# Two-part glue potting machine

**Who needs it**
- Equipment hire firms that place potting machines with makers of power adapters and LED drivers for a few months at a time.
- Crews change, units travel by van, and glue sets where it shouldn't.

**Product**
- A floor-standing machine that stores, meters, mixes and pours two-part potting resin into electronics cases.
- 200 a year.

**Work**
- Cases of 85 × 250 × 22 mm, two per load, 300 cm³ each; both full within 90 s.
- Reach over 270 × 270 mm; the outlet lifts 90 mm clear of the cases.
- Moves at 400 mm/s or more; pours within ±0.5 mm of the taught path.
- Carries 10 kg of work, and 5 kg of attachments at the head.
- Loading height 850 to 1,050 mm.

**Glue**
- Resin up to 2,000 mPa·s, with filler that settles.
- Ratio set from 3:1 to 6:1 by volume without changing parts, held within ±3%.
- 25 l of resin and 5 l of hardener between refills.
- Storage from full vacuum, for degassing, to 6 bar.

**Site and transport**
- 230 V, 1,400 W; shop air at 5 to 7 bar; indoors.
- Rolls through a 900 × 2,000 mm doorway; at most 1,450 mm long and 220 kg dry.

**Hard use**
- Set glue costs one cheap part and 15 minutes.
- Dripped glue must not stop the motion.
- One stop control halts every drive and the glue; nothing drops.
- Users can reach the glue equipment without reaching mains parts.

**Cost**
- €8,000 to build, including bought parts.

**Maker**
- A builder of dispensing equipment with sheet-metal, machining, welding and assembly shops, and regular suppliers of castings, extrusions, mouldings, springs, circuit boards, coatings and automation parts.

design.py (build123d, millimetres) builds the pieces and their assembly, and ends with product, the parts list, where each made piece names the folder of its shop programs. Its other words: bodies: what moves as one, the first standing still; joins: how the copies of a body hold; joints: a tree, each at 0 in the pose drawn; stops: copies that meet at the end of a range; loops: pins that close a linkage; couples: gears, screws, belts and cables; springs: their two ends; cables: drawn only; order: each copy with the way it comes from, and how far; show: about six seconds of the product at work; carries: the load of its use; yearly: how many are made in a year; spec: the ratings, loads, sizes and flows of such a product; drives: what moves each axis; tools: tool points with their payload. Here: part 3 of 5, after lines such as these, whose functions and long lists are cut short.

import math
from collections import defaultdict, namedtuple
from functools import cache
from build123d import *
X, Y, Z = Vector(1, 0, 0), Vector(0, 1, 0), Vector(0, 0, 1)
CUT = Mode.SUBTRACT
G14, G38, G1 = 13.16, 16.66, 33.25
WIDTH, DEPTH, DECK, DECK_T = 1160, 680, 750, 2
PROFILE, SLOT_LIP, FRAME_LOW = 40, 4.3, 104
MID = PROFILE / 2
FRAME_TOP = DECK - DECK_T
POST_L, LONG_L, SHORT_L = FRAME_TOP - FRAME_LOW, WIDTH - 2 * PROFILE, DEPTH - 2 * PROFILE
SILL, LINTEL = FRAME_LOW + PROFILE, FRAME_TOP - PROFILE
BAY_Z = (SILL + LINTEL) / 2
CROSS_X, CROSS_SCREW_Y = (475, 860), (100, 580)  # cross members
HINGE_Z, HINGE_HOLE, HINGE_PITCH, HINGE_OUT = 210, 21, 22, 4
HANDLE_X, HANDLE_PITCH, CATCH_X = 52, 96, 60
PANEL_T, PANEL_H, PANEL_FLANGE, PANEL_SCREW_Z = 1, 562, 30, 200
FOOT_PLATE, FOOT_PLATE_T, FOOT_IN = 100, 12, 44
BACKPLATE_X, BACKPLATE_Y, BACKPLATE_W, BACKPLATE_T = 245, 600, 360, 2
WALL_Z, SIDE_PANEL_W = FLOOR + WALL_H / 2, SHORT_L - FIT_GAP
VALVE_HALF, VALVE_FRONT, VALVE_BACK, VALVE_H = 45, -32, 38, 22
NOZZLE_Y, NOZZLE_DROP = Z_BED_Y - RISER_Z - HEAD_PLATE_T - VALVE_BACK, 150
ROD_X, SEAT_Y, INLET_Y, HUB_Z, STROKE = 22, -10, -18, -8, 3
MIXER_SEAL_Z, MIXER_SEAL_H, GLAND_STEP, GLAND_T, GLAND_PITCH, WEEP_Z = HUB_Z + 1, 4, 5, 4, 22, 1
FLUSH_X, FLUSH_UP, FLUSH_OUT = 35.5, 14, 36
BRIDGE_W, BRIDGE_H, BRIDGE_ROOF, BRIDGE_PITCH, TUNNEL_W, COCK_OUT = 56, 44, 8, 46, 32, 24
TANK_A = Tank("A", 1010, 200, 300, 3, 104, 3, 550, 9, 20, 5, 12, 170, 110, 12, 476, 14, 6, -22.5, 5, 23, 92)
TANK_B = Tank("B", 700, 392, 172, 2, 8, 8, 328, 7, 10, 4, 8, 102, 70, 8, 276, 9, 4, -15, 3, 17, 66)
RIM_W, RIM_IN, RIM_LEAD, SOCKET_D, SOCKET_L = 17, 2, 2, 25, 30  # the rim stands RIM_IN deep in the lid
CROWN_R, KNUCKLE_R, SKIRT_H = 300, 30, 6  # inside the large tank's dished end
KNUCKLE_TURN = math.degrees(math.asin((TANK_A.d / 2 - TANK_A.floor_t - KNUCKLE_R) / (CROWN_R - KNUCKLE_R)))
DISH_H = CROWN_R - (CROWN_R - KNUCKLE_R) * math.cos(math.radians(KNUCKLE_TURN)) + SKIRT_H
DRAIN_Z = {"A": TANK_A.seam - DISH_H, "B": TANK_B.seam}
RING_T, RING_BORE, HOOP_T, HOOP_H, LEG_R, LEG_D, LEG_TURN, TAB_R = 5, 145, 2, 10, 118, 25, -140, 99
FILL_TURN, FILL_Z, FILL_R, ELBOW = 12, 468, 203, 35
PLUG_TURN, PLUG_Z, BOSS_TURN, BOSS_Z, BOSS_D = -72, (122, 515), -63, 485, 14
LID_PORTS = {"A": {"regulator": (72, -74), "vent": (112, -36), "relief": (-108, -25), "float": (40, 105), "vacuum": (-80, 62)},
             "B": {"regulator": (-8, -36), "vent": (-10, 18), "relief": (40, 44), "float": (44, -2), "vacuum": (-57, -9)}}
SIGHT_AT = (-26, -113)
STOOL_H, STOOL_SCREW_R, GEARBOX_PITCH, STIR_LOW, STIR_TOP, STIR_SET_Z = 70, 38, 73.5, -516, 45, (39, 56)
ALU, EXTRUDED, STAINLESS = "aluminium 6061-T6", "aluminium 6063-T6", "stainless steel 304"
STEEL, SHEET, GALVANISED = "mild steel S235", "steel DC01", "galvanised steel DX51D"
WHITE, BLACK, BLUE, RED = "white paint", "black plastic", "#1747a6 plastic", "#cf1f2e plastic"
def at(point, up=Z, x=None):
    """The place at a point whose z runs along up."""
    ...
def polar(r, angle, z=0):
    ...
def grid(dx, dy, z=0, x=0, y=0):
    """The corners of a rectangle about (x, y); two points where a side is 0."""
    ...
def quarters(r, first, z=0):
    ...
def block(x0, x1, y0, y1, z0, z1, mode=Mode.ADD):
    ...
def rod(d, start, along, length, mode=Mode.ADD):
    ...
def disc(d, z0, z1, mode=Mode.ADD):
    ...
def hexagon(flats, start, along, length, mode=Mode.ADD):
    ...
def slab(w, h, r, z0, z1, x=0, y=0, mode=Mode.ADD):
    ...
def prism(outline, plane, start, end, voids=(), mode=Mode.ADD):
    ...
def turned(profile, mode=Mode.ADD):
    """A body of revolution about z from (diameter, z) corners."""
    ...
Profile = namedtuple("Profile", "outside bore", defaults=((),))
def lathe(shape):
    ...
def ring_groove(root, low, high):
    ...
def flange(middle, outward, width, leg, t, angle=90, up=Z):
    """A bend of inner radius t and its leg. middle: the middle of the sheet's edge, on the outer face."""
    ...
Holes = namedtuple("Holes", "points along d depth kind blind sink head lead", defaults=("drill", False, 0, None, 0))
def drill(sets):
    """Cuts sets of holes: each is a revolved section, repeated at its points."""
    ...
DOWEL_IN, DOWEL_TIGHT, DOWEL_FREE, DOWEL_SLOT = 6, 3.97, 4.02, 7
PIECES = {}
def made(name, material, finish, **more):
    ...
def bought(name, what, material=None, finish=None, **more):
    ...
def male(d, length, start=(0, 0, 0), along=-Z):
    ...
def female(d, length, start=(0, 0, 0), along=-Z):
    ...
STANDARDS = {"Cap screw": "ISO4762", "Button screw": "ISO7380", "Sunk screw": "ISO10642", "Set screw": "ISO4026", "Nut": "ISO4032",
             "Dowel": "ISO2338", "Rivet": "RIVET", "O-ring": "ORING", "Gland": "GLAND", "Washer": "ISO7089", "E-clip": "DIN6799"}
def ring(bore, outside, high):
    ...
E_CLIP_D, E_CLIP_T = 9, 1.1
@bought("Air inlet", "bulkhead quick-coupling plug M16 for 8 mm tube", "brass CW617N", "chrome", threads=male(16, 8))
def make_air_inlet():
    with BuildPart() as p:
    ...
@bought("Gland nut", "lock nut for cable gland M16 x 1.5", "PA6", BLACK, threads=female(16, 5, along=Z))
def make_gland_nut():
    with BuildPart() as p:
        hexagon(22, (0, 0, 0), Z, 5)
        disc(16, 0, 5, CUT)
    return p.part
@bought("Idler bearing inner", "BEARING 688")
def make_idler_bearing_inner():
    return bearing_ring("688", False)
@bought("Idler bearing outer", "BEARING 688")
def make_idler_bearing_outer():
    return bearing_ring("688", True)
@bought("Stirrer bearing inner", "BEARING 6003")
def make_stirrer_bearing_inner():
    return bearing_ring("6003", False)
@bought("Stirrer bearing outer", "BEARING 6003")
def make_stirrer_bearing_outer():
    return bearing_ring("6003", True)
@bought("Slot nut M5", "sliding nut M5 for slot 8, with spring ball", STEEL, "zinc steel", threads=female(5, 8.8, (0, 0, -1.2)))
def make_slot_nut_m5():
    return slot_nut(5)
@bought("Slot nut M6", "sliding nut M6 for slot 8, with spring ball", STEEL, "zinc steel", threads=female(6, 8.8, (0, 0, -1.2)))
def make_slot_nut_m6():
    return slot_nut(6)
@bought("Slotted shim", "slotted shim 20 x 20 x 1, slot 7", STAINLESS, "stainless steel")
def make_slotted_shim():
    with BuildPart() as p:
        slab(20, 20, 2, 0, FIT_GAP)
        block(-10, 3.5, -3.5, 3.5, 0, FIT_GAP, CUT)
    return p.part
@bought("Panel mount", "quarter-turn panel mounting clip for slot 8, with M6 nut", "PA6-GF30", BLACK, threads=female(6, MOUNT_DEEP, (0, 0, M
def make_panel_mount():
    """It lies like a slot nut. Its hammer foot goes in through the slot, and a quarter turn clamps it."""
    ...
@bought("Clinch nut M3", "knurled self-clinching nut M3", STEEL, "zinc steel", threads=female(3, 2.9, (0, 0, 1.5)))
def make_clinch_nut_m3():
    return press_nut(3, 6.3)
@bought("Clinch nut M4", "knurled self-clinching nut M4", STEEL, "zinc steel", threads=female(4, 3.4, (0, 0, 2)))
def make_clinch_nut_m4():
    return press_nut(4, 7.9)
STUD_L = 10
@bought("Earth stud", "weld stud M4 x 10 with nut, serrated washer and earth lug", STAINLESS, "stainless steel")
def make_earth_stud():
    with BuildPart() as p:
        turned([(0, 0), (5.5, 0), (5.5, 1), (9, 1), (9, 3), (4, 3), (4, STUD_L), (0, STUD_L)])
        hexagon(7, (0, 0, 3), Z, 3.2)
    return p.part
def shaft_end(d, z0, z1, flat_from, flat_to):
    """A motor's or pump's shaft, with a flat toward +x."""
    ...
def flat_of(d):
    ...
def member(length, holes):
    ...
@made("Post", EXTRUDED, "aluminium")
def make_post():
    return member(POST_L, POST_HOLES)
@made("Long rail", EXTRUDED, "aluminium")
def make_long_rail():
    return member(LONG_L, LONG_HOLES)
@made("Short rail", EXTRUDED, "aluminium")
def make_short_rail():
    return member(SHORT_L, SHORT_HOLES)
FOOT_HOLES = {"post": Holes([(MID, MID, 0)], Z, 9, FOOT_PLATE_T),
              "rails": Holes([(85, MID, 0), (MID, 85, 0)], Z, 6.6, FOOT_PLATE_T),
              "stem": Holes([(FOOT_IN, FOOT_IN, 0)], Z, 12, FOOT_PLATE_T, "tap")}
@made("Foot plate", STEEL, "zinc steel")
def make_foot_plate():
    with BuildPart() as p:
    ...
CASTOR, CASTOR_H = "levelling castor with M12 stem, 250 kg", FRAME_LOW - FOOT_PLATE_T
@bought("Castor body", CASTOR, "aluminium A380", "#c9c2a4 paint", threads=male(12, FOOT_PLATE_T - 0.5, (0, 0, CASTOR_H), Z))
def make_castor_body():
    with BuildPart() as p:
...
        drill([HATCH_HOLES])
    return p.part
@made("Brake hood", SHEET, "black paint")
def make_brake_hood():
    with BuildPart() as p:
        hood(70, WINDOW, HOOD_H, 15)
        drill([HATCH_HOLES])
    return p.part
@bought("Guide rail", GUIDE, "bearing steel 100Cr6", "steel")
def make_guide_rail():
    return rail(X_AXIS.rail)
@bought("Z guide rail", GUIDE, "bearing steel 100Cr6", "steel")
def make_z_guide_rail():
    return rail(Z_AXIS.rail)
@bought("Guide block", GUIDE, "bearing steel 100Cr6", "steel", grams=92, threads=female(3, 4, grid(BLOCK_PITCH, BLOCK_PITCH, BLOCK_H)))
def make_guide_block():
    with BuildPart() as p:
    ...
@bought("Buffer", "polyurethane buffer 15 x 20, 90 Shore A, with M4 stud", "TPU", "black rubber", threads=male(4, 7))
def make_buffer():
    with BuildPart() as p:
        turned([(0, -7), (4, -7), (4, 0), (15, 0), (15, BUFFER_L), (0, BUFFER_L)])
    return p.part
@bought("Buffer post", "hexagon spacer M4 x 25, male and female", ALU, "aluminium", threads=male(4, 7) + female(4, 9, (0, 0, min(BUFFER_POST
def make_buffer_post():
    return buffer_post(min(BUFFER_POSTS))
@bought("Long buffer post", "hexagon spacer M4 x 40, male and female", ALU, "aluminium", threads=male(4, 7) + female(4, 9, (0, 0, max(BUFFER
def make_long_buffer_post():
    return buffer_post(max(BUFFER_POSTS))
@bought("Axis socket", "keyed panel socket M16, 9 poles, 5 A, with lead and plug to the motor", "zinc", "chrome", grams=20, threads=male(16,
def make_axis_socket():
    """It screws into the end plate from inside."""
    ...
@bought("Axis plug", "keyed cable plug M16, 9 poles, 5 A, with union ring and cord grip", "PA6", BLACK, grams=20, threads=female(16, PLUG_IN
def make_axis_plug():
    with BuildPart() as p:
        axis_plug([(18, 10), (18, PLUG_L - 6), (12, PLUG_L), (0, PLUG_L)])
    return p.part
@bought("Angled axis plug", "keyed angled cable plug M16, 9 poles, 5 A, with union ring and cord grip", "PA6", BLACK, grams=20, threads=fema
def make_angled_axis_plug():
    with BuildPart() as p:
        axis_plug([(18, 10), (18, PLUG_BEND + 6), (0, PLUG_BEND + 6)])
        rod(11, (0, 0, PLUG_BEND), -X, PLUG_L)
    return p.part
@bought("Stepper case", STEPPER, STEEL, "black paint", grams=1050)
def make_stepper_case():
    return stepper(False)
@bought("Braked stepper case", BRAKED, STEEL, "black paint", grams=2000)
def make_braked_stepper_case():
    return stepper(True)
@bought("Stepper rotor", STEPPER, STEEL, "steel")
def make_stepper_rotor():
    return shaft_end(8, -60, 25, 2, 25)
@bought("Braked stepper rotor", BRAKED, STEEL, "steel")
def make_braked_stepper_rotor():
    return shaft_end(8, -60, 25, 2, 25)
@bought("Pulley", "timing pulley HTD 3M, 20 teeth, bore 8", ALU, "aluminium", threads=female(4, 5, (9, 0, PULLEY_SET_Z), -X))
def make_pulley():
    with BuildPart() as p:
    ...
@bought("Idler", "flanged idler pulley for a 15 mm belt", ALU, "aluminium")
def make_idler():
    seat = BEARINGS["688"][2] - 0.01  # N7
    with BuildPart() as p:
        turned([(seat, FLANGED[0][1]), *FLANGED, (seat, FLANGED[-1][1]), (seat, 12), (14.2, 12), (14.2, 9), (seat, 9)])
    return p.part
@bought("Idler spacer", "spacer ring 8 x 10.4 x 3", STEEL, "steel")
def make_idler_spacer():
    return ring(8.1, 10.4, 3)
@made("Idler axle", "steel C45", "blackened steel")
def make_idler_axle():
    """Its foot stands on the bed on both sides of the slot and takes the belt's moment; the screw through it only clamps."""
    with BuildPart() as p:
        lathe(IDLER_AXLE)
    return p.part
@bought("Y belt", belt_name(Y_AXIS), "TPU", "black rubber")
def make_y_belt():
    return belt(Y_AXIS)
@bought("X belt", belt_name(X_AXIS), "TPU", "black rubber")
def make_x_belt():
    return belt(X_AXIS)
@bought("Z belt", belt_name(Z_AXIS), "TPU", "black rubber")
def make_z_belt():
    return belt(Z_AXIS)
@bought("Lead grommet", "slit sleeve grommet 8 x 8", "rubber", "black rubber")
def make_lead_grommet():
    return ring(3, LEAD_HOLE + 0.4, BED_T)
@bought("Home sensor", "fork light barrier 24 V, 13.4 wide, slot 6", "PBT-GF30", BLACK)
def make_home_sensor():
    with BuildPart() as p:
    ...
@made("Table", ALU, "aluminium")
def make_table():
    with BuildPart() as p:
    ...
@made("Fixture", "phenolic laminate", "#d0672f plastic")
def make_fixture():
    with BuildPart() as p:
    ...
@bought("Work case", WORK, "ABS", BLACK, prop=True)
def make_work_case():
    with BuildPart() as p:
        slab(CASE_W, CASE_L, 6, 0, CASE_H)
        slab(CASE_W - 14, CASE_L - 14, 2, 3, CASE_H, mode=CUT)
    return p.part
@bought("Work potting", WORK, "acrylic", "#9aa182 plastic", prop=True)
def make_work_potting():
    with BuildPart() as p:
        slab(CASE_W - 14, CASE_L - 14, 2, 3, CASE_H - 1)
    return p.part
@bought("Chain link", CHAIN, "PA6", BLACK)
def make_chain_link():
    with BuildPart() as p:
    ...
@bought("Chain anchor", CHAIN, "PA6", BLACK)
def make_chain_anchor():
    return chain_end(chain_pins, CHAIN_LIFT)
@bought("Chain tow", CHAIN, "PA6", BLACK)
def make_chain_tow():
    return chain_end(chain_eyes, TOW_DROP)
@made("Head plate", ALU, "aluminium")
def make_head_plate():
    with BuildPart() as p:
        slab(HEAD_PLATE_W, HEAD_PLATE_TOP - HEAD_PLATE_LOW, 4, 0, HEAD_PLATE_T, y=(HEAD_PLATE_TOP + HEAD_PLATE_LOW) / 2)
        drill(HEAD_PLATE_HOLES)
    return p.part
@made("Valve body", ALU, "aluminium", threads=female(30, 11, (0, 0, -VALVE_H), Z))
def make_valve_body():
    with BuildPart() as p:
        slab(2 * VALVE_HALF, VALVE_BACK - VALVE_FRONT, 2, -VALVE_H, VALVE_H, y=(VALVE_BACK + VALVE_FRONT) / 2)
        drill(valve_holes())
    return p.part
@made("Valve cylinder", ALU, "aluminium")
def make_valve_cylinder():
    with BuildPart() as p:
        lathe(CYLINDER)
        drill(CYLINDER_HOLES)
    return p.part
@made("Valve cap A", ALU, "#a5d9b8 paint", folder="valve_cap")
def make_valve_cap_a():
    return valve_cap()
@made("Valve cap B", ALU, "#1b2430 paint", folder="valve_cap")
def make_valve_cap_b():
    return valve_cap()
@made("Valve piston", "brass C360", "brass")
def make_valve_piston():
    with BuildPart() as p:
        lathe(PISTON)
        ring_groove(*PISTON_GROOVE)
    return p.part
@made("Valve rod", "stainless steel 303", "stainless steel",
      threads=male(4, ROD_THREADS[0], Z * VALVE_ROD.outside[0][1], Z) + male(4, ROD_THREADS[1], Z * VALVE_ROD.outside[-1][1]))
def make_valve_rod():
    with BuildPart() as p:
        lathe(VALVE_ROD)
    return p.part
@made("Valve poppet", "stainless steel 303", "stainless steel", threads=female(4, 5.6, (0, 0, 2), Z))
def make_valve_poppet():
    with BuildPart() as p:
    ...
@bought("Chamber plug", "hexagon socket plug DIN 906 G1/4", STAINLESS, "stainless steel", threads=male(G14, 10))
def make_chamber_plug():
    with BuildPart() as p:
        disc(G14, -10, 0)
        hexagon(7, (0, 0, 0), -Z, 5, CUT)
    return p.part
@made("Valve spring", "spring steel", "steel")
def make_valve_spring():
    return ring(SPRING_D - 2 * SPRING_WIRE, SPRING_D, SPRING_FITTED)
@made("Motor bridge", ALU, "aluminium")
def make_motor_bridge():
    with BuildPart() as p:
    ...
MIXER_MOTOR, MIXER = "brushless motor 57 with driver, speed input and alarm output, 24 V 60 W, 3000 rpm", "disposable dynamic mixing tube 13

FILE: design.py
@bought("Mixer motor", MIXER_MOTOR, STEEL, "steel", grams=620, threads=female(4, 6, grid(0, 36), Z))
def make_mixer_motor():
    with BuildPart() as p:
        turned([(0, 50), (6.05, 50), (6.05, -2), (21.95, -2), (21.95, 0), (57, 0), (57, 62), (55, 63), (57, 64), (57, 72), (51, 75), (0, 75)])
        block(-6, 6, 4, 16, 75, 81)  # keyed socket
        rod(4, grid(0, 36), Z, 6, CUT)
    return p.part


@bought("Mixer motor rotor", MIXER_MOTOR, STEEL, "steel")
def make_mixer_motor_rotor():
    return shaft_end(6, -20, 50, -20, -8)


MIXER_LOW, MIXER_TOP, MIXER_FLAT, MIXER_SET_Z, SQUARE, SQUARE_TOP = -22, 45, 11, (39, 51), 4, -11.5
MIXER_SHAFT = Profile([(3, MIXER_LOW), (5.4, MIXER_LOW + 2), (5.4, SQUARE_TOP), (6, SQUARE_TOP + 1), (6, MIXER_TOP - 1), (5.2, MIXER_TOP)])


@made("Mixer shaft", "stainless steel 303", "stainless steel")
def make_mixer_shaft():
    """Its pointed square finds the rotor's socket, and passes the seal without touching its lip."""
    with BuildPart() as p:
        lathe(MIXER_SHAFT)
        block(flat_of(6), 6, -6, 6, MIXER_TOP - MIXER_FLAT, MIXER_TOP, CUT)
        with BuildSketch(Plane.XY.offset(MIXER_LOW)):
            Circle(4)
            Rectangle(SQUARE, SQUARE, mode=CUT)
        extrude(amount=SQUARE_TOP - MIXER_LOW, mode=CUT)
    return p.part


GLAND_LOW, GLAND_TOP, BUSH_L = MIXER_SEAL_Z + MIXER_SEAL_H, VALVE_H + GLAND_T, 16
MIXER_GLAND = Profile([(9.4, GLAND_LOW), (9.9, GLAND_LOW + 0.4), (9.9, GLAND_STEP + 0.3), (13, GLAND_STEP + 0.3), (13.97, GLAND_STEP + 1), (13.97, VALVE_H),
                       (30, VALVE_H), (30, GLAND_TOP - 0.5), (29, GLAND_TOP)],
                      [(6.3, GLAND_LOW), (6.3, GLAND_TOP - BUSH_L), (9, GLAND_TOP - BUSH_L), (9, GLAND_TOP - 0.6), (9.6, GLAND_TOP)])
MIXER_GLAND_HOLES = {"valve": Holes(grid(0, GLAND_PITCH, GLAND_TOP), -Z, 3.4, GLAND_T), "weep": Holes([(0, -5, WEEP_Z)], Y, 2.5, 3)}


@made("Seal retainer", "brass C360", "brass")
def make_seal_retainer():
    """It holds the seal down at the roof of the mixing chamber, and carries the bush on the dry side of a weep hole."""
    with BuildPart() as p:
        lathe(MIXER_GLAND)
        drill(MIXER_GLAND_HOLES)
    return p.part


@bought("Mixer coupling", "rigid shaft coupling 16 x 22, bore 6", ALU, "aluminium", threads=female(4, 5, [(8, 0, z) for z in MIXER_SET_Z], -X))
def make_mixer_coupling():
    with BuildPart() as p:
        turned([(6, 34), (16, 34), (16, 56), (6, 56)])
        rod(4, [(0, 0, z) for z in MIXER_SET_Z], X, 8, CUT)
    return p.part


def lip_seal(bore, outside, high):
    with BuildPart() as p:
        turned([(bore, 0), (bore + 1.5, 0), (bore + 2.5, high - 2), (outside - 2, high - 2), (outside - 2, 0), (outside, 0), (outside, high), (bore + 1, high), (bore, 1)])
    return p.part


@bought("Mixer seal", "spring-loaded PTFE rotary pressure seal 6 x 10 x 4, 50 bar, with filled groove", "PTFE", "white plastic")
def make_mixer_seal():
    with BuildPart() as p:
        turned([(6, 0), (10, 0), (10, MIXER_SEAL_H), (6.3, MIXER_SEAL_H), (6, 1)])
    return p.part


@bought("Mixer bush", "plain bush 6 x 9 x 16, PTFE", "PTFE", "white plastic")
def make_mixer_bush():
    return ring(6.15, 9.08, BUSH_L)


@bought("Mixing tube", MIXER, "PP", "clear")
def make_mixing_tube():
    tip = -NOZZLE_DROP
    with BuildPart() as p:
        turned([(20, HUB_Z), (27, HUB_Z), (27, HUB_Z - 3), (22, HUB_Z - 3), (22, -32), (13, -40), (13, tip + 22), (4, tip),
                (2, tip), (8, tip + 23.4), (10.6, tip + 23.4), (10.6, -39), (20, -31)])  # the rotor's last paddles run on the ledge
    return p.part


@bought("Mixing rotor", MIXER, "PP", "#b8404c plastic")
def make_mixing_rotor():
    """Its socket slides freely on the shaft's square, so it comes away with the tube."""
    half = SQUARE / 2 + 0.12
    with BuildPart() as p:
        turned([(0, -26), (10, -26), (10, -12), (8, -12), (0, -16)])
        block(-half, half, -half, half, MIXER_LOW - 0.3, -12, CUT)
        disc(5, 24 - NOZZLE_DROP, -26)
        for k in range(9):  # paddles, each 45 degrees on from the last
            with Locations(Location((0, 0, -51 - 9 * k), (0, 0, 45 * k))):
                Box(9.6, 2, 7)
                Box(2, 9.6, 7)
    return p.part


NUT_TOP = HUB_Z - 3
MIXER_NUT = Profile([(34, -41), (36, -40), (36, -26), (30, -26), (30, NUT_TOP - 3), (27, NUT_TOP - 1.5), (27, NUT_TOP)], [(22.3, -41), (22.3, NUT_TOP)])


@made("Mixer nut", "stainless steel 303", "stainless steel", threads=male(30, 10, (0, 0, NUT_TOP - 2)))
def make_mixer_nut():
    with BuildPart() as p:
        lathe(MIXER_NUT)
    return p.part


COCK = "angle ball cock G1/4, PN 40"


@bought("Inlet cock", COCK, "brass CW617N", "brass", threads=male(G14, 9) + female(G14, 9, (0, -14, COCK_OUT), Y))
def make_inlet_cock():
    with BuildPart() as p:
        disc(G14, -9, 0)
        hexagon(17, (0, 0, 0), Z, 8)
        turned([(0, 8), (17, 8), (22, 13), (22, 33), (16, 37), (0, 37)])
        rod(18, (0, 0, COCK_OUT), -Y, 14)
        rod(9, (0, 0, COCK_OUT), X, 20)
        block(20, 23, -2, 2, COCK_OUT - 2, COCK_OUT + 2)
        hexagon(8, (23, 0, COCK_OUT), X, 3)  # the lever's nut
        disc(7, -9, COCK_OUT + 4, CUT)
        rod(G14, (0, -14, COCK_OUT), Y, 9.5, CUT)
        rod(6.5, (0, 0, COCK_OUT), -Y, 14, CUT)
    return p.part


@bought("Cock lever", COCK, STEEL, BLUE)
def make_cock_lever():
    with BuildPart() as p:
        prism([(20, 17), (23, 17), (23, 44), (36, 60), (41, 78), (42, 125), (37, 125), (36, 79), (32, 62), (20, 46)], Plane.XZ, -5, 5)
        block(20, 23, -2, 2, COCK_OUT - 2, COCK_OUT + 2, CUT)
    return p.part


@bought("Hose elbow", "swivel elbow G1/4 with crimp sleeve", "brass CW617N", "brass", threads=male(G14, 8))
def make_hose_elbow():
    with BuildPart() as p:
        disc(G14, -8, 0)
        disc(18, 0, 22)
        rod(12, (0, 0, 13), Y, 22)
        hexagon(16, (0, 20, 13), Y, 12)
        rod(14.5, (0, 32, 13), Y, 28)
        disc(7, -8, 17, CUT)
        rod(6.5, (0, 0, 13), Y, 60, CUT)
    return p.part


def push_in():
    with BuildPart() as p:
        turned([(2.5, -4), (5, -4), (5, 0), (8, 0), (8, 4), (10, 5), (10, 17), (8, 17), (8, 19), (11, 19), (11, 21), (2.5, 21)])
    return p.part


@bought("Air fitting", "push-in fitting M5 for 4 mm tube", "acetal (POM)", "#2a6fd0 plastic", threads=male(5, 4))
def make_air_fitting():
    return push_in()


@bought("Flush check valve", "swivel elbow check valve M5 for 4 mm tube, 40 bar", ALU, "#2a7fd8 paint", threads=male(5, 4))
def make_flush_check_valve():
    with BuildPart() as p:
        disc(5, -4, 0)
        disc(10, 0, 20)
        rod(8, (0, 0, FLUSH_UP), X, 18)
        rod(18, (FLUSH_OUT, 0, FLUSH_UP), -X, 20)
    return p.part


SOLENOID = "twin 3/2 solenoid valve 24 V 3 W"


@bought("Solenoid valve", SOLENOID, ALU, "#1d5cb4 paint", grams=130)
def make_solenoid_valve():
    with BuildPart() as p:
        block(-16, 16, -21, 21, 0, 3)
        block(-16, 16, -11, 11, 3, 56)
        rod(9, [(-7, -11, 30), (7, -11, 30), (0, -11, 46)], -Y, 10)  # two outlets for the glue valves, one for the flush
        rod(11, (0, 11, 30), Y, 10)
        rod(3.4, grid(0, 32), Z, 3, CUT)
    return p.part


@bought("Solenoid coil", SOLENOID, "PA6", BLACK, grams=60)
def make_solenoid_coil():
    with BuildPart() as p:
        slab(28, 22, 4, 56, 88)
        rod(11, grid(14, 0, 88), Z, 8)
    return p.part


BARREL, BARREL_PORTS, BARREL_OUT = "solvent barrel 55 cc, 7 bar, with an air inlet and two outlets in its foot", {"A": -115, "B": -75, "air": -20}, 30


@bought("Flush barrel", BARREL, "PP", "#b9cfe8 plastic", threads=male(10, 7) + male(30, 6, (0, 0, 116)))
def make_flush_barrel():
    with BuildPart() as p:
        turned([(0, -7), (10, -7), (10, 0), (44, 0), (44, 8), (38, 14), (30, 106), (30, 116), (26, 116), (26, 14), (0, 14)])
        for turn in BARREL_PORTS.values():
            rod(7, polar(16, turn, 5), polar(1, turn), BARREL_OUT - 16)
        disc(4, 14, 110)  # the air's riser
    return p.part


@bought("Barrel cap", BARREL, "PP", BLACK, threads=female(30, 6, (0, 0, 116)))
def make_barrel_cap():
    with BuildPart() as p:
        turned([(0, 116), (30, 116), (30, 110), (38, 110), (34, 130), (18, 136), (16, 154), (0, 154)])
    return p.part

# ---------------------------------------------------------------- tanks


def shell_holes(t):
    if t is TANK_B:
        return []
    spots = [(PLUG_TURN, z, SOCKET_D) for z in PLUG_Z] + [(FILL_TURN, FILL_Z, 33.5), (BOSS_TURN, BOSS_Z, BOSS_D)]
    return [Holes([polar(t.d / 2, turn, z)], -polar(1, turn), d, t.wall + 2, "flat") for turn, z, d in spots]


def shell_top(t):
    return t.rim + RIM_IN - t.rim_t


def shell(t):
    with BuildPart() as p:
        disc(t.d, t.seam, shell_top(t))
        disc(t.d - 2 * t.wall, t.seam, t.rim, CUT)
        drill(shell_holes(t))
    return p.part


@made("Shell A", STAINLESS, "chrome")
def make_shell_a():
    return shell(TANK_A)


@made("Shell B", STAINLESS, "chrome")
def make_shell_b():
    return shell(TANK_B)


def dish_line(out=0):
    """Crown, knuckle and skirt of the dished end in radius and height, so far outside its inner face."""
    with BuildLine(mode=Mode.PRIVATE) as line:
        crown = JernArc((0, -out), X, CROWN_R + out, KNUCKLE_TURN)
        knuckle = JernArc(crown @ 1, crown % 1, KNUCKLE_R + out, 90 - KNUCKLE_TURN)
        Line(knuckle @ 1, knuckle @ 1 + Y * SKIRT_H)
    return line.wire()


@made("Bottom A", STAINLESS, "chrome")
def make_bottom_a():
    """A dished end, which drains to its middle."""
    inside, outside = dish_line(), dish_line(TANK_A.floor_t)
    with BuildPart() as p:
        with BuildSketch(Plane.XZ):
            with BuildLine():
                add([inside, outside])
                for end in (0, 1):
                    Line(inside @ end, outside @ end)
            make_face()
        revolve(axis=Axis.Z)
        disc(SOCKET_D, -TANK_A.floor_t, DISH_H, CUT)
    return p.part


@made("Bottom B", STAINLESS, "stainless steel")
def make_bottom_b():
    with BuildPart() as p:
        with BuildSketch():
            Circle(TANK_B.d / 2 + 1)
            for turn in (45, 135):
                SlotCenterToCenter(2 * TAB_R, 26, rotation=turn)
            Circle(SOCKET_D / 2, mode=CUT)
        extrude(amount=TANK_B.floor_t)
        drill([TAB_HOLES])
    return p.part


@made("Ring foot", STAINLESS, "stainless steel")
def make_ring_foot():
    with BuildPart() as p:
        turned([(RING_BORE, 0), (TANK_A.d, 0), (TANK_A.d, RING_T), (RING_BORE, RING_T)])
        drill([RING_HOLES])
    return p.part


HOOP_D = TANK_A.d - 2


@made("Foot hoop", STAINLESS, "stainless steel")
def make_foot_hoop():
    return ring(HOOP_D - 2 * HOOP_T, HOOP_D, HOOP_H)


LEG_WALL, LEG_MITRE = 3, math.degrees(math.asin(LEG_R / (CROWN_R + TANK_A.floor_t)))
LEG_SINK = (LEG_D / 2 - LEG_WALL) ** 2 / (2 * CROWN_R)  # the dish's bulge into the tube
LEG_L = DRAIN_Z["A"] + CROWN_R - LEG_R / math.tan(math.radians(LEG_MITRE)) + LEG_SINK - RING_T


@made("Tank leg", STAINLESS, "stainless steel")
def make_tank_leg():
    """Its top is mitred to the dished end, and rises toward +x."""
    with BuildPart() as p:
        disc(LEG_D, 0, LEG_L + LEG_D)
        disc(LEG_D - 2 * LEG_WALL, 0, LEG_L + LEG_D, CUT)
        split(bisect_by=Plane((0, 0, LEG_L), Y, Z.rotate(Axis.Y, -LEG_MITRE)), keep=Keep.BOTTOM)
    return p.part


def seal_groove(t):
    """Mean diameter, width and depth of the rim's O-ring groove"""
    return t.d - 22 + t.cord, round(1.32 * t.cord, 1), 0.8 * t.cord


def annulus(mean, width, z0, z1):
    turned([(mean - width, z0), (mean + width, z0), (mean + width, z1), (mean - width, z1)], CUT)


def rim_bore(t):
    return Holes([(0, 0, t.rim_t)], -Z, t.d - 2 * RIM_W, t.rim_t, "cut", lead=RIM_LEAD)


def rim(t):
    """Its groove opens upward, so the O-ring stays in it when the lid is off."""
    mean, width, depth = seal_groove(t)
    with BuildPart() as p:
        disc(t.d, 0, t.rim_t)
        drill([rim_bore(t)])
        annulus(mean, width, t.rim_t - depth, t.rim_t)
    return p.part


@made("Rim A", STAINLESS, "stainless steel")
def make_rim_a():
    return rim(TANK_A)


@made("Rim B", STAINLESS, "stainless steel")
def make_rim_b():
    return rim(TANK_B)


def curved_plate(bore, t, high, span):
    with BuildPart() as p:
        with BuildSketch(Plane.XZ), Locations((bore / 2, 0)):
            Rectangle(t, high, align=Align.MIN)
        revolve(axis=Axis.Z, revolution_arc=span)
    return p.part


@made("Lug pad A", STAINLESS, "chrome")
def make_lug_pad_a():
    return curved_plate(TANK_A.d, TANK_A.pad_t, TANK_A.pad_h, TANK_A.pad_span)


@made("Lug pad B", STAINLESS, "chrome")
def make_lug_pad_b():
    return curved_plate(TANK_B.d, TANK_B.pad_t, TANK_B.pad_h, TANK_B.pad_span)


def lug(t):
    """One cheek of a swing bolt's fork. The origin is the pin; the shell lies toward -x."""
    reach, half = t.bolt_r - math.sqrt((t.d / 2 + t.pad_t) ** 2 - ((t.eye_w + 1) / 2) ** 2), t.pin + 8
    with BuildPart() as p:
        block(-reach, 0, -half, half, 0, t.lug_t)
        disc(2 * half, 0, t.lug_t)
        block(-half, -reach, -half, half, 0, t.lug_t, CUT)
        disc(t.pin + 0.5, 0, t.lug_t, CUT)
    return p.part


@made("Lug A", STAINLESS, "stainless steel")
def make_lug_a():
    return lug(TANK_A)


@made("Lug B", STAINLESS, "stainless steel")
def make_lug_b():
    return lug(TANK_B)


def swing_bolt(t):
    with BuildPart() as p:
        rod(2 * t.bolt + 1, (0, -t.eye_w / 2, 0), Y, t.eye_w)
        disc(t.bolt, 0, t.bolt_l)
        rod(t.pin + 0.1, (0, -t.eye_w / 2, 0), Y, t.eye_w, CUT)
    return p.part


@bought("Swing bolt A", "eye bolt DIN 444 M12 x 110, A2", STAINLESS, "stainless steel", threads=male(12, 30, (0, 0, TANK_A.bolt_l)))
def make_swing_bolt_a():
    return swing_bolt(TANK_A)


@bought("Swing bolt B", "eye bolt DIN 444 M8 x 70, A2", STAINLESS, "stainless steel", threads=male(8, 22, (0, 0, TANK_B.bolt_l)))
def make_swing_bolt_b():
    return swing_bolt(TANK_B)


CLEVIS_GRIP = TANK_A.eye_w + 2 * TANK_A.lug_t + 1.5


@bought("Clevis pin", "clevis pin 12 x 33 with groove, hardened and tempered stainless", "stainless steel 420", "stainless steel")
def make_clevis_pin():
    """It fits the 12 H9 eye of a DIN 444 bolt, and bends with 195 MPa at 6 bar."""
    with BuildPart() as p:
        turned([(0, -33), (TANK_A.pin - 2, -33), (TANK_A.pin, -32), (TANK_A.pin, 0), (19, 0), (19, 3), (17, 4), (0, 4)])
        ring_groove(E_CLIP_D, -CLEVIS_GRIP - E_CLIP_T - 0.05, -CLEVIS_GRIP)
    return p.part


def eye_nut(d):
    with BuildPart() as p:
        turned([(0, 0), (2.5 * d, 0), (2.5 * d, 0.3 * d), (1.7 * d, d), (0, d)])
        with Locations(at((0, 0, 2.6 * d), Y)):
            Torus(1.85 * d, 0.4 * d)
        disc(d, 0, 1.5 * d, CUT)
    return p.part


@bought("Eye nut A", "eye nut DIN 582 M12, A2", STAINLESS, "chrome", threads=female(12, 12, along=Z))
def make_eye_nut_a():
    return eye_nut(TANK_A.bolt)


@bought("Eye nut B", "eye nut DIN 582 M8, A2", STAINLESS, "chrome", threads=female(8, 8, along=Z))
def make_eye_nut_b():
    return eye_nut(TANK_B.bolt)


def lid_seat(t):
    """Mean diameter, width and depth of the lid's sealing face. Its inner wall is the spigot that centres the lid in the rim"""
    inner, outer = t.d - 2 * RIM_W - 1, t.d + 3
    return (inner + outer) / 2, (outer - inner) / 2, RIM_IN


STOOL_BORE = 50
LID_BORE = Holes([(0, 0, TANK_A.lid_t)], -Z, STOOL_BORE, TANK_A.lid_t, "bore", lead=2)


def lid_holes(t):
    sets = [Holes([(x, y, t.lid_t) for x, y in LID_PORTS[t.name].values()], -Z, G14, t.lid_t, "tap")]
    if t is TANK_A:
        sets += [Holes([(*SIGHT_AT, t.lid_t)], -Z, 30, t.lid_t, "tap"), Holes(quarters(STOOL_SCREW_R, 0, t.lid_t), -Z, 6, 9.5, "tap", True)]
    return sets


def lid(t):
    mean, width, depth = lid_seat(t)
    with BuildPart() as p:
        with BuildSketch():
            Circle(t.d / 2 + 4)
            with PolarLocations(t.bolt_r - t.bolt, 4, t.turn):
                RectangleRounded(5.5 * t.bolt, 3.5 * t.bolt, 6)
            with PolarLocations(t.bolt_r + 20, 4, t.turn):
                SlotCenterToCenter(40, t.bolt + 3, mode=CUT)
        extrude(amount=t.lid_t)
        annulus(mean, width, 0, depth)
        drill(lid_holes(t) + ([LID_BORE] if t is TANK_A else []))
    return p.part


@made("Lid A", STAINLESS, "stainless steel")
def make_lid_a():
    return lid(TANK_A)


@made("Lid B", STAINLESS, "stainless steel")
def make_lid_b():
    return lid(TANK_B)


SOCKET = Profile([(SOCKET_D - 0.2, 0), (SOCKET_D - 0.2, SOCKET_L - 0.5), (SOCKET_D - 1.2, SOCKET_L)], [(15.3, 0), (15.3, SOCKET_L - 13), (G38, SOCKET_L - 13), (G38, SOCKET_L)])
NOZZLE_IN = TANK_A.d / 2 - 5
NOZZLE_L = FILL_R - ELBOW + 12 - NOZZLE_IN
FILL_NOZZLE = Profile([(G1, 0), (G1, NOZZLE_L - 1.5), (G1 - 3, NOZZLE_L)], [(25, 0), (25, NOZZLE_L)])


@made("Weld socket", STAINLESS, "stainless steel")
def make_weld_socket():
    with BuildPart() as p:
        lathe(SOCKET)
    return p.part


@made("Fill nozzle", STAINLESS, "stainless steel")
def make_fill_nozzle():
    with BuildPart() as p:
        lathe(FILL_NOZZLE)
    return p.part


PLATE_TURN, PLATE_SPAN, PLATE_Z, PLATE_H, PLATE_T = -95, 68, 243, 64, 0.5


@made("Rating plate", STAINLESS, "#d9d9d9 paint")
def make_rating_plate():
    return curved_plate(TANK_B.d, PLATE_T, PLATE_H, PLATE_SPAN)


@bought("Port plug", "hexagon plug G3/8", STAINLESS, "stainless steel", threads=male(G38, 10))
def make_port_plug():
    with BuildPart() as p:
        disc(G38, -10, 0)
        hexagon(22, (0, 0, 0), Z, 7)
    return p.part


@bought("Probe boss", "weld-in thermometer pocket 14 x 14 with plug", STAINLESS, "stainless steel")
def make_probe_boss():
    with BuildPart() as p:
        disc(BOSS_D - 0.2, 0, 14)
        hexagon(11, (0, 0, 14), Z, 4)
    return p.part


CAP_SEAL = (38.6, 3.9, 2.3)  # mean diameter, width and depth; its O-ring is stretched 2% and stays on


@bought("Filler cap", "filler cap M30 x 1.5 with sight glass", STAINLESS, "stainless steel", grams=210, threads=male(30, 12))
def make_filler_cap():
    with BuildPart() as p:
        turned([(0, -12), (30, -12), (30, 0), (58, 0), (58, 8), (64, 8), (64, 14), (40, 14), (38, 11), (0, 11)])
        annulus(*CAP_SEAL[:2], 0, CAP_SEAL[2])
    return p.part


PIPE_L, OUTLET_L = 75, 100


@bought("Outlet pipe", "extension pipe G3/8 x 75", STAINLESS, "chrome", threads=male(G38, 10) + female(G38, 12, (0, 0, PIPE_L)))
def make_outlet_pipe():
    with BuildPart() as p:
        turned([(12, -10), (G38, -10), (G38, 0), (22, 0), (22, PIPE_L), (G38, PIPE_L), (G38, PIPE_L - 12), (12, PIPE_L - 12)])
    return p.part


@bought("Outlet valve", "ball valve G3/8 with strainer and hose tail", STAINLESS, "stainless steel", grams=280, threads=male(G38, 10))
def make_outlet_valve():
    with BuildPart() as p:
        turned([(0, -10), (G38, -10), (G38, 0), (24, 0), (30, 12), (30, 38), (24, 42), (24, 82), (16, 82), (16, OUTLET_L), (0, OUTLET_L)])
        rod(18, (0, 0, 56), (X + Z).normalized(), 34)
        rod(9, (0, 0, 25), -Y, 24)
        block(-7, 7, -27, -24, 18, 90)
        disc(10, -10, OUTLET_L, CUT)
    return p.part


@bought("Fill elbow", "elbow G1, female", STAINLESS, "stainless steel", threads=female(G1, 13, (-ELBOW, 0, 0), X) + female(G1, 13, (0, 0, -ELBOW), Z))
def make_fill_elbow():
    with BuildPart() as p:
        with BuildSketch(at((-21, 0, 0), X)):
            Circle(20)
            Circle(14, mode=CUT)
        revolve(axis=Axis((-21, 0, -21), Y), revolution_arc=90)
        for mouth, way in (((-ELBOW, 0, 0), X), ((0, 0, -ELBOW), Z)):
            rod(40, mouth, way, 14)
            rod(45, mouth, way, 7)
            rod(G1, mouth, way, 13, CUT)
            rod(28, mouth, way, 14, CUT)
    return p.part


FILL_VALVE, TAIL_Z = "ball valve G1 with hose tail 25", -115


@bought("Fill valve", FILL_VALVE, STAINLESS, "stainless steel", grams=620, threads=male(G1, 12, along=Z))
def make_fill_valve():
    with BuildPart() as p:
        turned([(0, 12), (G1, 12), (G1, 0), (38, 0), (38, -28), (43, -32), (43, -76), (46, -78), (46, -84), (34, -86), (34, TAIL_Z), (25, TAIL_Z), (25, TAIL_Z - 36), (0, TAIL_Z - 36)])
        for z in (-8, -88):
            hexagon(42, (0, 0, z), -Z, 16)
        rod(13, (0, 0, -46), X, 32)
        block(32, 35, -3, 3, -49, -43)
        hexagon(13, (35, 0, -46), X, 5)  # the lever's nut
        disc(20, TAIL_Z - 36, 12, CUT)
    return p.part


@bought("Fill lever", FILL_VALVE, STEEL, BLUE, grams=70)
def make_fill_lever():
    with BuildPart() as p:
        prism([(32, -36), (35, -36), (35, -62), (48, -78), (44, -80), (32, -64)], Plane.XZ, -9, 9)
        slab(14, 20, 5, -168, -77, 45)
        block(32, 35, -3, 3, -49, -43, CUT)
    return p.part


# The hose hangs from the tail, and ends beside the front post.
HOSE_PATH = [(0, 0, -40), (5, -2, -160), (18, -6, -340), (24, -16, -520), (8, -80, -650), (-24, -200, -765)]


@bought("Suction hose", "spiral suction hose 25 x 33", "PVC", "#b5ada4 plastic", tube=33)
def make_suction_hose():
    with BuildLine() as path:
        Spline(*HOSE_PATH, tangents=[-Z, Vector(HOSE_PATH[-1]) - HOSE_PATH[-2]])
    line, count = path.line.edge(), 160
    rings = [Plane((0, 0, 0), X, -Z)] + [Plane(line @ (k / count), (line % (k / count)).cross(Y), line % (k / count)) for k in range(count + 1)]
    with BuildPart() as p:
        add(Solid.make_loft([Wire.make_circle(16.5 if k % 2 or not k else 14.5, plane) for k, plane in enumerate(rings)], ruled=True))
        add(Solid.make_loft([Wire.make_circle(12.5, plane) for plane in rings[:1] + rings[1::4]], ruled=True), mode=CUT)
    return p.part


@bought("Hose clamp", "worm drive hose clip 25 to 40", STAINLESS, "stainless steel")
def make_hose_clamp():
    with BuildPart() as p:
        disc(35, 0, 12)
        rod(9, (-21, -14, 6), Y, 26)
        disc(33, 0, 12, CUT)
    return p.part


REGULATOR = {name: f"non-relieving pressure regulator with union nut G1/4, shut-off and gauge {d}, -1 to 9 bar" for name, d in (("A", 55), ("B", 44))}
GAUGE_Z, GAUGE_TURN, INLET_OUT, NIPPLE_HEX, NIPPLE_TOP = 33, {"A": 0, "B": 8}, 26, 4, 13
KNOB_OUT, LOCK_OUT, LOCK_D, LOCK_W = 72, {"A": 28, "B": 60}, 26, 10
UNION_NUT = female(G14, 8, (0, 0, NIPPLE_HEX + 1), Z)


@bought("Union nipple", "double nipple G1/4 with sealing cone", "brass CW617N", "chrome", threads=male(G14, 9) + male(G14, 8, (0, 0, NIPPLE_TOP)))
def make_union_nipple():
    with BuildPart() as p:
        disc(G14, -9, NIPPLE_TOP)
        hexagon(17, (0, 0, 0), Z, NIPPLE_HEX)
        disc(6, -9, NIPPLE_TOP, CUT)
    return p.part


def regulator(gauge, side, inlet, lock):
    """It stands on its union nut, which alone is turned to fit it; the gauge looks toward -y and the knob toward side."""
    with BuildPart() as p:
        hexagon(19, (0, 0, NIPPLE_HEX + 1), Z, 9)
        disc(12, 14, 15)
        slab(38, 36, 4, 15, 51)
        rod(29, (0, 0, GAUGE_Z), X * side, lock)
        rod(LOCK_D, (0, 0, GAUGE_Z), X * side, KNOB_OUT)  # the lock ring's groove
        rod(29, (side * KNOB_OUT, 0, GAUGE_Z), X * -side, KNOB_OUT - lock - LOCK_W)
        rod(gauge, (0, -18, GAUGE_Z), -Y, 22)
        rod(0.8 * gauge, (0, -38, GAUGE_Z), -Y, 2, CUT)
        with Locations(Location((2, -39.5, GAUGE_Z + 2), (0, -45, 0))):
            Box(0.4 * gauge, 1, 1.5)  # the pointer
        rod(3, (0, -38, GAUGE_Z), -Y, 2)
        rod(12, (0, 0, GAUGE_Z), inlet, INLET_OUT)
        disc(G14, 0, NIPPLE_TOP, CUT)
        disc(6, 0, 20, CUT)
    return p.part


def dial(gauge):
    with BuildPart() as p:
        turned([(3, 0), (0.8 * gauge, 0), (0.8 * gauge, 1), (3, 1)])
        with Locations((0, 0, 1)), PolarLocations(0.33 * gauge, 11, -45, 270, endpoint=True):  # a tick for each bar
            Box(0.08 * gauge, 0.8, 0.6, mode=CUT)
    return p.part


@bought("Regulator A", REGULATOR["A"], "zinc", "#1c2029 paint", grams=260, threads=UNION_NUT)
def make_regulator_a():
    return regulator(55, -1, Y, LOCK_OUT["A"])


@bought("Regulator B", REGULATOR["B"], "zinc", "black paint", grams=220, threads=UNION_NUT)
def make_regulator_b():
    return regulator(44, 1, Z, LOCK_OUT["B"])


@bought("Gauge dial A", REGULATOR["A"], "ABS", "white plastic")
def make_gauge_dial_a():
    return dial(55)


@bought("Gauge dial B", REGULATOR["B"], "ABS", "white plastic")
def make_gauge_dial_b():
    return dial(44)


@bought("Lock ring A", REGULATOR["A"], "ABS", RED)
def make_lock_ring_a():
    return ring(LOCK_D, 44, LOCK_W)


@bought("Lock ring B", REGULATOR["B"], "ABS", RED)
def make_lock_ring_b():
    return ring(LOCK_D, 38, LOCK_W)


VENT = "vent cock G1/4"


@bought("Vent cock", VENT, "brass CW617N", "chrome", threads=male(G14, 9))
def make_vent_cock():
    with BuildPart() as p:
        disc(G14, -9, 0)
        hexagon(19, (0, 0, 0), Z, 12)
        turned([(0, 12), (16, 12), (22, 20), (22, 46), (10, 50), (10, 56), (0, 56)])
        disc(6, -9, 30, CUT)
    return p.part


@bought("Vent lever", VENT, "ABS", RED)
def make_vent_lever():
    with BuildPart() as p:
        prism([(-16, 56), (14, 56), (42, 70), (41, 73), (12, 65), (-12, 65)], Plane.XZ, -5, 5)
    return p.part


RELIEF = "safety relief valve G1/4, 6 bar"


@bought("Relief valve", RELIEF, "brass CW617N", "brass", threads=male(G14, 9))
def make_relief_valve():
    with BuildPart() as p:
        disc(G14, -9, 0)
        hexagon(17, (0, 0, 0), Z, 10)
        disc(15, 10, 44)
        disc(6, -9, 20, CUT)
    return p.part


@bought("Relief cap", RELIEF, "ABS", BLACK)
def make_relief_cap():
    with BuildPart() as p:
        turned([(0, 44), (14.92, 44), (14.92, 38), (18, 38), (18, 52), (13, 54), (12, 62), (0, 63)])
    return p.part


RISER_L = 45


@bought("Port riser", "extension G1/4 x 45", "brass CW617N", "chrome", threads=male(G14, 9) + female(G14, 11, (0, 0, RISER_L)))
def make_port_riser():
    with BuildPart() as p:
        disc(G14, -9, 0)
        hexagon(17, (0, 0, 0), Z, RISER_L)
        disc(7, -9, RISER_L, CUT)
        disc(G14, RISER_L - 11, RISER_L, CUT)
    return p.part


TUBE_COCK, TUBE_COCK_L = "shut-off cock G1/4 with push-in end", 62


@bought("Tube cock", TUBE_COCK, "brass CW617N", "chrome", threads=male(G14, 9))
def make_tube_cock():
    with BuildPart() as p:
        disc(G14, -9, 0)
        hexagon(17, (0, 0, 0), Z, 10)
        disc(16, 10, TUBE_COCK_L)
        rod(7, (0, 0, 52), -X, 16)
        disc(7, -9, TUBE_COCK_L, CUT)
    return p.part


@bought("Tube cock knob", TUBE_COCK, "ABS", BLUE)
def make_tube_cock_knob():
    with BuildPart() as p:
        rod(16, (-16, 0, 52), -X, 8)
        block(-36, -24, -2, 2, 44, 60)
    return p.part


def float_switch(length):
    """It screws into the lid from below, and its lead comes up through the thread."""
    with BuildPart() as p:
        disc(G14, 0, 10)
        hexagon(17, (0, 0, 0), -Z, 6)
        disc(8, -length, -6)
        for z in (-70, 6 - length):
            disc(26, z, z + 28)
    return p.part


@bought("Float switch A", "float switch 24 V, two levels, stem 360", STAINLESS, "stainless steel", grams=130, threads=male(G14, 10, along=Z))
def make_float_switch_a():
    return float_switch(360)


@bought("Float switch B", "float switch 24 V, two levels, stem 290", STAINLESS, "stainless steel", grams=115, threads=male(G14, 10, along=Z))
def make_float_switch_b():
    return float_switch(290)


# ---------------------------------------------------------------- stirrer: z up from the top of the large lid

SEAL_Z, SEAL_H, BEARING_Z, SPIGOT_GROOVE = -12, 7, 8, (46.7, -9, -6.2)
LANTERN_Z, BEARING_TOP, STIR_FLAT_Z, WEEP_TURN = SEAL_Z + 2 * SEAL_H, BEARING_Z + 20, 34, 135
CLIP_GROOVE = (37, BEARING_TOP, BEARING_TOP + 1.6)
STOOL = Profile([(48.9, -15), (49.9, -14.5), (49.9, 0), (96, 0), (96, STOOL_H - 14), (116, STOOL_H - 14), (116, STOOL_H - 1), (114, STOOL_H)],
                [(24, -15), (24, SEAL_Z), (30, SEAL_Z), (30, LANTERN_Z), (32, LANTERN_Z + 3), (32, BEARING_Z), (34.99, BEARING_Z),
                 (34.99, BEARING_TOP + 4), (37, BEARING_TOP + 6), (42, BEARING_TOP + 6), (42, STOOL_H - 0.5), (43, STOOL_H)])
STOOL_HOLES = {"lid": Holes(quarters(STOOL_SCREW_R, 0, STOOL_H), -Z, 6.6, STOOL_H, head=(11, 18)),
               "motor": Holes(grid(GEARBOX_PITCH, GEARBOX_PITCH, STOOL_H), -Z, 6, 14, "tap"),
               "key": Holes([polar(58, 20, z) for z in STIR_SET_Z], -polar(1, 20), 8, 39),
               "weep": Holes([polar(48, WEEP_TURN, LANTERN_Z + 3)], -polar(1, WEEP_TURN), 4, 33.5)}
STIR_SHAFT = Profile([(20, STIR_LOW), (20, BEARING_Z - 1.5), (19.2, BEARING_Z), (17.01, BEARING_Z), (17.01, BEARING_TOP - 1), (16, BEARING_TOP - 0.5),
                      (14.98, BEARING_TOP - 0.5), (14.98, STIR_TOP - 0.5), (14, STIR_TOP)])
PADDLE_Z, PADDLE_H, PADDLE_FLAT, PADDLE_T, BLADE_L, BLADE_RISE = STIR_LOW + 25, 50, 7, 3, 65, 18
STIR_SHAFT_HOLES = [Holes([(PADDLE_FLAT, 0, PADDLE_Z + z) for z in (-12, 12)], -X, 6, 17, "tap")]
SLEEVE = Profile([(22, BEARING_TOP), (22, BEARING_TOP + 2), (30, BEARING_TOP + 6), (30, 65.5), (29, 66)], [(15, BEARING_TOP), (15, 66)])
LANTERN = Profile([(29.8, LANTERN_Z), (29.8, BEARING_Z - 1.5), (31.8, BEARING_Z - 1.5), (31.8, BEARING_Z)], [(25, LANTERN_Z), (25, BEARING_Z - 1.5), (29.5, BEARING_Z)])
LANTERN_HOLES = [Holes([polar(15, WEEP_TURN, LANTERN_Z + 2.3)], -polar(1, WEEP_TURN), 2, 4)]
SLEEVE_HOLES = [Holes([(15, 0, z) for z in STIR_SET_Z], -X, 6, 9, "tap")]
PADDLE_HOLES = sheet_holes(grid(0, 24), 6.6, PADDLE_T)


@made("Stirrer housing", ALU, "aluminium")
def make_stirrer_housing():
    with BuildPart() as p:
        lathe(STOOL)
        ring_groove(*SPIGOT_GROOVE)
        disc(*CLIP_GROOVE, CUT)  # DIN 472 groove
        drill(STOOL_HOLES)
    return p.part


@made("Stirrer shaft", STAINLESS, "stainless steel")
def make_stirrer_shaft():
    with BuildPart() as p:
        lathe(STIR_SHAFT)
        block(flat_of(15), 10, -10, 10, STIR_FLAT_Z, STIR_TOP, CUT)
        block(PADDLE_FLAT, 10, -10, 10, STIR_LOW, STIR_LOW + PADDLE_H + 1, CUT)
        drill(STIR_SHAFT_HOLES)
    return p.part


@made("Stirrer sleeve", "stainless steel 303", "stainless steel")
def make_stirrer_sleeve():
    with BuildPart() as p:
        lathe(SLEEVE)
        drill(SLEEVE_HOLES)
    return p.part


@made("Lantern ring", "stainless steel 303", "stainless steel")
def make_lantern_ring():
    """It backs the seals against the bearing's outer ring, and lets a leak out to the weep hole."""
    with BuildPart() as p:
        lathe(LANTERN)
        drill(LANTERN_HOLES)
    return p.part


@made("Paddle", STAINLESS, "stainless steel")
def make_paddle():
    """Two blades, each swept back by 30 degrees; their lower edges follow the dished end."""
    with BuildPart() as p:
        block(-50, 50, -PADDLE_H / 2, PADDLE_H / 2, 0, PADDLE_T)
        for s, root in ((1, Vector(50, 0, 0)), (-1, Vector(-50, 0, PADDLE_T))):
            flange(root, X * s, PADDLE_H, BLADE_L, PADDLE_T, 30, Z * s)
            along, up = (X * s).rotate(Axis.Y, -30), (Z * s).rotate(Axis.Y, -30)
            blade = Plane(root + (Z * s - up) * 2 * PADDLE_T - Y * PADDLE_H / 2, along, up)
            prism([(12, 0), (BLADE_L, 0), (BLADE_L, BLADE_RISE)], blade, -1, PADDLE_T + 1, mode=CUT)
        drill([PADDLE_HOLES])
    return p.part


@bought("Stirrer seal", "pressure lip seal 20 x 30 x 7, FKM", "rubber FKM", "black rubber")
def make_stirrer_seal():
    return lip_seal(20, 30.2, SEAL_H)


@bought("Circlip", "circlip DIN 472 35 x 1.5", "spring steel", "blackened steel", flexible=True)
def make_circlip():
    with BuildPart() as p:
        turned([(31, 0), (36.9, 0), (36.9, 1.5), (31, 1.5)])
        block(-20, 0, -4, 4, 0, 1.5, CUT)
    return p.part


GEARMOTOR, GEARBOX_H = "induction gear motor 230 V 120 W, 25:1", 35


@bought("Stirrer motor", GEARMOTOR, "aluminium A380", "#d5d2ca paint", grams=4300)
def make_stirrer_motor():
    with BuildPart() as p:
        slab(90, 90, 9, 0, GEARBOX_H)
        turned([(0, -3), (41.9, -3), (41.9, 0), (86, 0), (86, 86), (92, 88), (92, 152), (88, 157), (80, 158), (0, 158)])
        block(36, 70, -24, 24, 52, 112)  # terminal box
        block(70, 75, -26, 26, 50, 114)
        rod(7, [(75, p.X, p.Y) for p in grid(40, 52, y=82)], X, 3)  # the screws of its lid
        rod(14, (62, -24, 62), -Y, 12)
        rod(50, (0, 0, 116), polar(1, -82), 50)  # capacitor
        rod(38, (0, 0, 116), polar(1, -82), 58)
        slab(24, 40, 8, 84, 114, -50)
        disc(15.05, -3, 30, CUT)
        rod(6.6, grid(GEARBOX_PITCH, GEARBOX_PITCH), Z, GEARBOX_H, CUT)
    return p.part


@bought("Stirrer motor shaft", GEARMOTOR, STEEL, "steel")
def make_stirrer_motor_shaft():
    return shaft_end(15, -24, 30, -24, -5)


# ---------------------------------------------------------------- assembly

# Set screws, poppets and all screws of the moving links take locking compound; pipe threads, fittings, the valve's plugs and its pistons take thread sealant.
PLACES, BODIES = defaultdict(list), defaultdict(list, frame=[])
JOINS, JOINTS, STOPS, COUPLES, LOOPS, DRIVES, SPRINGS, CABLES = ([] for _ in range(8))
STUDS = {}

class Bench:
    """A sub-assembly: where its origin lies in the machine, the body that it moves with, and its steps in order."""

    def __init__(self, name, origin=Location(), body="frame", steps=None, way_out=()):
        self.name, self.origin, self.body, self.steps, self.way_out = name, origin, body, [] if steps is None else steps, way_out

    def reached(self, *way_out):
        """The same place, for pieces that are brought in round a corner."""
        return Bench(self.name, self.origin, self.body, self.steps, way_out)

    def on(self, spot=Location(), body=None):
        """The same sub-assembly, seen from another origin."""
        return Bench(self.name, self.origin * spot, body or self.body, self.steps)

    def aside(self, name, spot=Location(), body=None):
        """A group that is built aside first."""
        return Bench(name, self.origin * spot, body or self.body)

    def point(self, p):
        return (self.origin * Location(Vector(p))).position

    def way(self, v):
        return self.point(v) - self.origin.position

    def copy(self, piece, spot=Location(), body=None):
        kind, _, size = piece.rpartition(" ")
        if piece not in PIECES:
            PIECES[piece] = {"bought": f"{STANDARDS[kind]} {size}", **({"material": "rubber FKM"} if kind == "O-ring" else {})}
        PLACES[piece].append(self.origin * spot)
        BODIES[body or self.body].append(name := f"{piece}-{len(PLACES[piece])}")
        return name

    def step(self, copies, way=Z, travel=60):
        move = {"path": [self.way(way) * travel, *self.way_out]} if self.way_out else {"from": self.way(way), "travel": travel}
        self.steps.append({"put": copies, **move})
        return copies

    def put(self, piece, spot=Location(), way=None, travel=60):
        """Puts one copy or several; unless way says otherwise, they come from their own +z."""
        spots = spot if isinstance(spot, list) else [spot]
        names = self.step([self.copy(piece, s) for s in spots], way or Plane(spots[0]).z_dir, travel)
        return names if isinstance(spot, list) else names[0]

    def lay(self, piece, spot=Location(), **how):
        self.steps.append({"put": [name := self.copy(piece, spot)], **how})
        return name

    def screw(self, piece, points, up=Z, clear=2):
        return self.put(piece, [at(p, up) for p in points], travel=clear + (float(piece.rpartition("x")[2]) if "x" in piece else 12))

    def fasten(self, piece, *holes, clear=2):
        for h in holes:
            self.screw(piece, [Vector(p) + h.along * (h.head[1] if h.head else 0) for p in h.points], -h.along, clear)

    def nuts(self, piece, holes, beyond=0):
        return self.screw(piece, [Vector(p) + holes.along * (holes.depth + beyond) for p in holes.points], holes.along)

    def dowel(self, piece, *seats):
        for h in seats:
            join("press", piece, *self.put("Dowel 4x10", [at(Vector(p) + h.along * DOWEL_IN, -h.along) for p in h.points], travel=12))

    def mounts(self, member, points, way):
        """Panel mounts in a slot of a frame member whose face looks along way."""
        for p in points:
            turn = {"at": Vector(p), "axis": way, "angle": 90}
            join("clamp", self.lay("Panel mount", at(p, way, Y.cross(way)), turn=turn, travel=12, **{"from": way}), member)

    def shim(self, flanges, side):
        """Fills the gap beside a folded sheet before its screws are tightened; the shims slide in from its face."""
        h = max(flanges, key=lambda h: self.way(h.along).dot(side))
        self.put("Slotted shim", [at(Vector(p) + h.along * h.depth, h.along, -Z) for p in h.points], -Z, 50)

    def take(self, group, way=Z, travel=100):
        self.steps += [{"group": group.name, "steps": group.steps}, {"put": ["@" + group.name], "from": self.way(way), "travel": travel}]

    def joint(self, name, kind, moves, point, axis, **more):
        JOINTS.append({"name": name, "type": kind, "on": self.body, "moves": moves, "at": self.point(point), "axis": self.way(axis), **more})

    def earth(self, sheet, spot):
        """Welds an earth stud on a sheet, and keeps its tip for the wire."""
        join("weld", self.put("Earth stud", spot, travel=20), sheet)
        STUDS[sheet] = Plane(self.origin * spot).offset(STUD_L), self.body

    def glands(self, points, t, piece="Gland M16"):
        """Cable glands in a sheet; the points lie on its outer face, which looks along +z."""
        self.put(piece, [at(p) for p in points], travel=10)
        self.put("Gland nut", [at(Vector(p) - Z * t, -Z) for p in points], travel=8)


def join(how, one, *others):
    JOINS.extend([one, other, how] for other in others)


def drive(joint, by, rated, peak, speed, **more):
    DRIVES.append({"joint": joint, "by": by, "rated": rated, "peak": peak, "speed": speed, **more})


def rail_with_screws(bench, piece, start, along, length):
    """A rail with a button screw in each end; the heads slide into the slots of the next member."""
    group = bench.aside(f"{piece.lower()} {len(PLACES[piece]) + 1}", at(start, along))
    group.put(piece)
    group.screw("Button screw M8x20", [(0, 0, -SLOT_LIP)], -Z)
    group.screw("Button screw M8x20", [(0, 0, length + SLOT_LIP)])
    return group


def build_frame(machine):
    machine.put("Post", [at((x, y, FRAME_LOW)) for x, y in CORNERS])
    hinge_z = [BAY_Z + z + k * HINGE_PITCH / 2 for z in (-HINGE_Z, HINGE_Z) for k in (-1, 1)]
    nuts = [("M5", at((x, 0, z), -Y, Z)) for x in (MID, WIDTH - MID) for z in hinge_z]
    for x, y in CORNERS:
        way = Y if y == MID else -Y
        nuts += [("M6", at(Vector(x, y, BAY_Z + z) + way * MID, way, Z)) for z in (-PANEL_SCREW_Z, PANEL_SCREW_Z)]
    for z in sorted({round(spot.position.Z) for _, spot in nuts}):
        machine.step([machine.copy("Slot nut " + size, spot) for size, spot in nuts if round(spot.position.Z) == z], Z, FRAME_TOP + 10 - z)
    feet = [at((x, y, CASTOR_H), Z, polar(1, 90 * k)) for k, (x, y) in enumerate([(0, 0), (WIDTH, 0), (WIDTH, DEPTH), (0, DEPTH)])]
    walls = FLOOR_HOLES["backplate"].points + [(CROSS_X[0], y, 0) for y in CROSS_SCREW_Y]
    catches = [p for s in (-1, 1) for p in grid(32, 0, 0, WIDTH / 2 + s * CATCH_X, MID)]
    levels = {"lower": (FRAME_LOW + MID, -Z, [("M6", -Z, [(f * Location(p)).position for f in feet for p in FOOT_HOLES["rails"].points]),
                                              ("M6", Z, FLOOR_HOLES["backplate"].points + FLOOR_HOLES["cross"].points)]),
              "upper": (FRAME_TOP - MID, Z, [("M6", -Z, walls), ("M5", -Z, catches), ("M6", Z, DECK_HOLES["rails"].points + DECK_HOLES["cross"].points)])}
    for level, (z, way, slots) in levels.items():
        def loaded(piece, start, along, length):
            group = rail_with_screws(machine, piece, start, along, length)
            for size, up, points in slots:
                offsets = [Vector(*tuple(p)[:2], z) - start for p in points]
                if spots := [at(start + p + up * MID, up, along) for p in offsets if p.cross(along).length < 1 and 0 < p.dot(along) < length]:
                    group.steps.insert(1, {"put": [machine.copy("Slot nut " + size, s) for s in spots], "from": along, "travel": length})
            return group

        ladder = machine.aside(level + " ladder")
        ladder.take(loaded("Long rail", Vector(PROFILE, MID, z), X, LONG_L))
        for x in CROSS_X:
            ladder.take(loaded("Short rail", Vector(x, PROFILE, z), Y, SHORT_L), X, WIDTH - x)
        ladder.take(loaded("Long rail", Vector(PROFILE, DEPTH - MID, z), X, LONG_L), -X, WIDTH - CROSS_X[0])
        machine.take(ladder, way, PROFILE + 2)
        for x in (MID, WIDTH - MID):
            machine.take(loaded("Short rail", Vector(x, PROFILE, z), Y, SHORT_L), way, PROFILE + 2)
        if level == "lower":
            machine.put("Cabinet floor", Pos(0, 0, SILL), travel=POST_L)
    for spot in feet:
        foot = machine.on(spot)
        foot.put("Foot plate", way=-Z)
        foot.fasten("Button screw M8x25", FOOT_HOLES["post"])
        foot.fasten("Button screw M6x20", FOOT_HOLES["rails"])
        castor = foot.on(at((FOOT_IN, FOOT_IN, -CASTOR_H), Z, polar(1, 75)))
        castor.step([castor.copy("Castor body"), castor.copy("Castor pad"), castor.copy("Castor wheel", at((74, 0, 34), Y))], -Z, 12)


WALL = Plane((BACKPLATE_X, BACKPLATE_Y, WALL_Z), X, -Y)
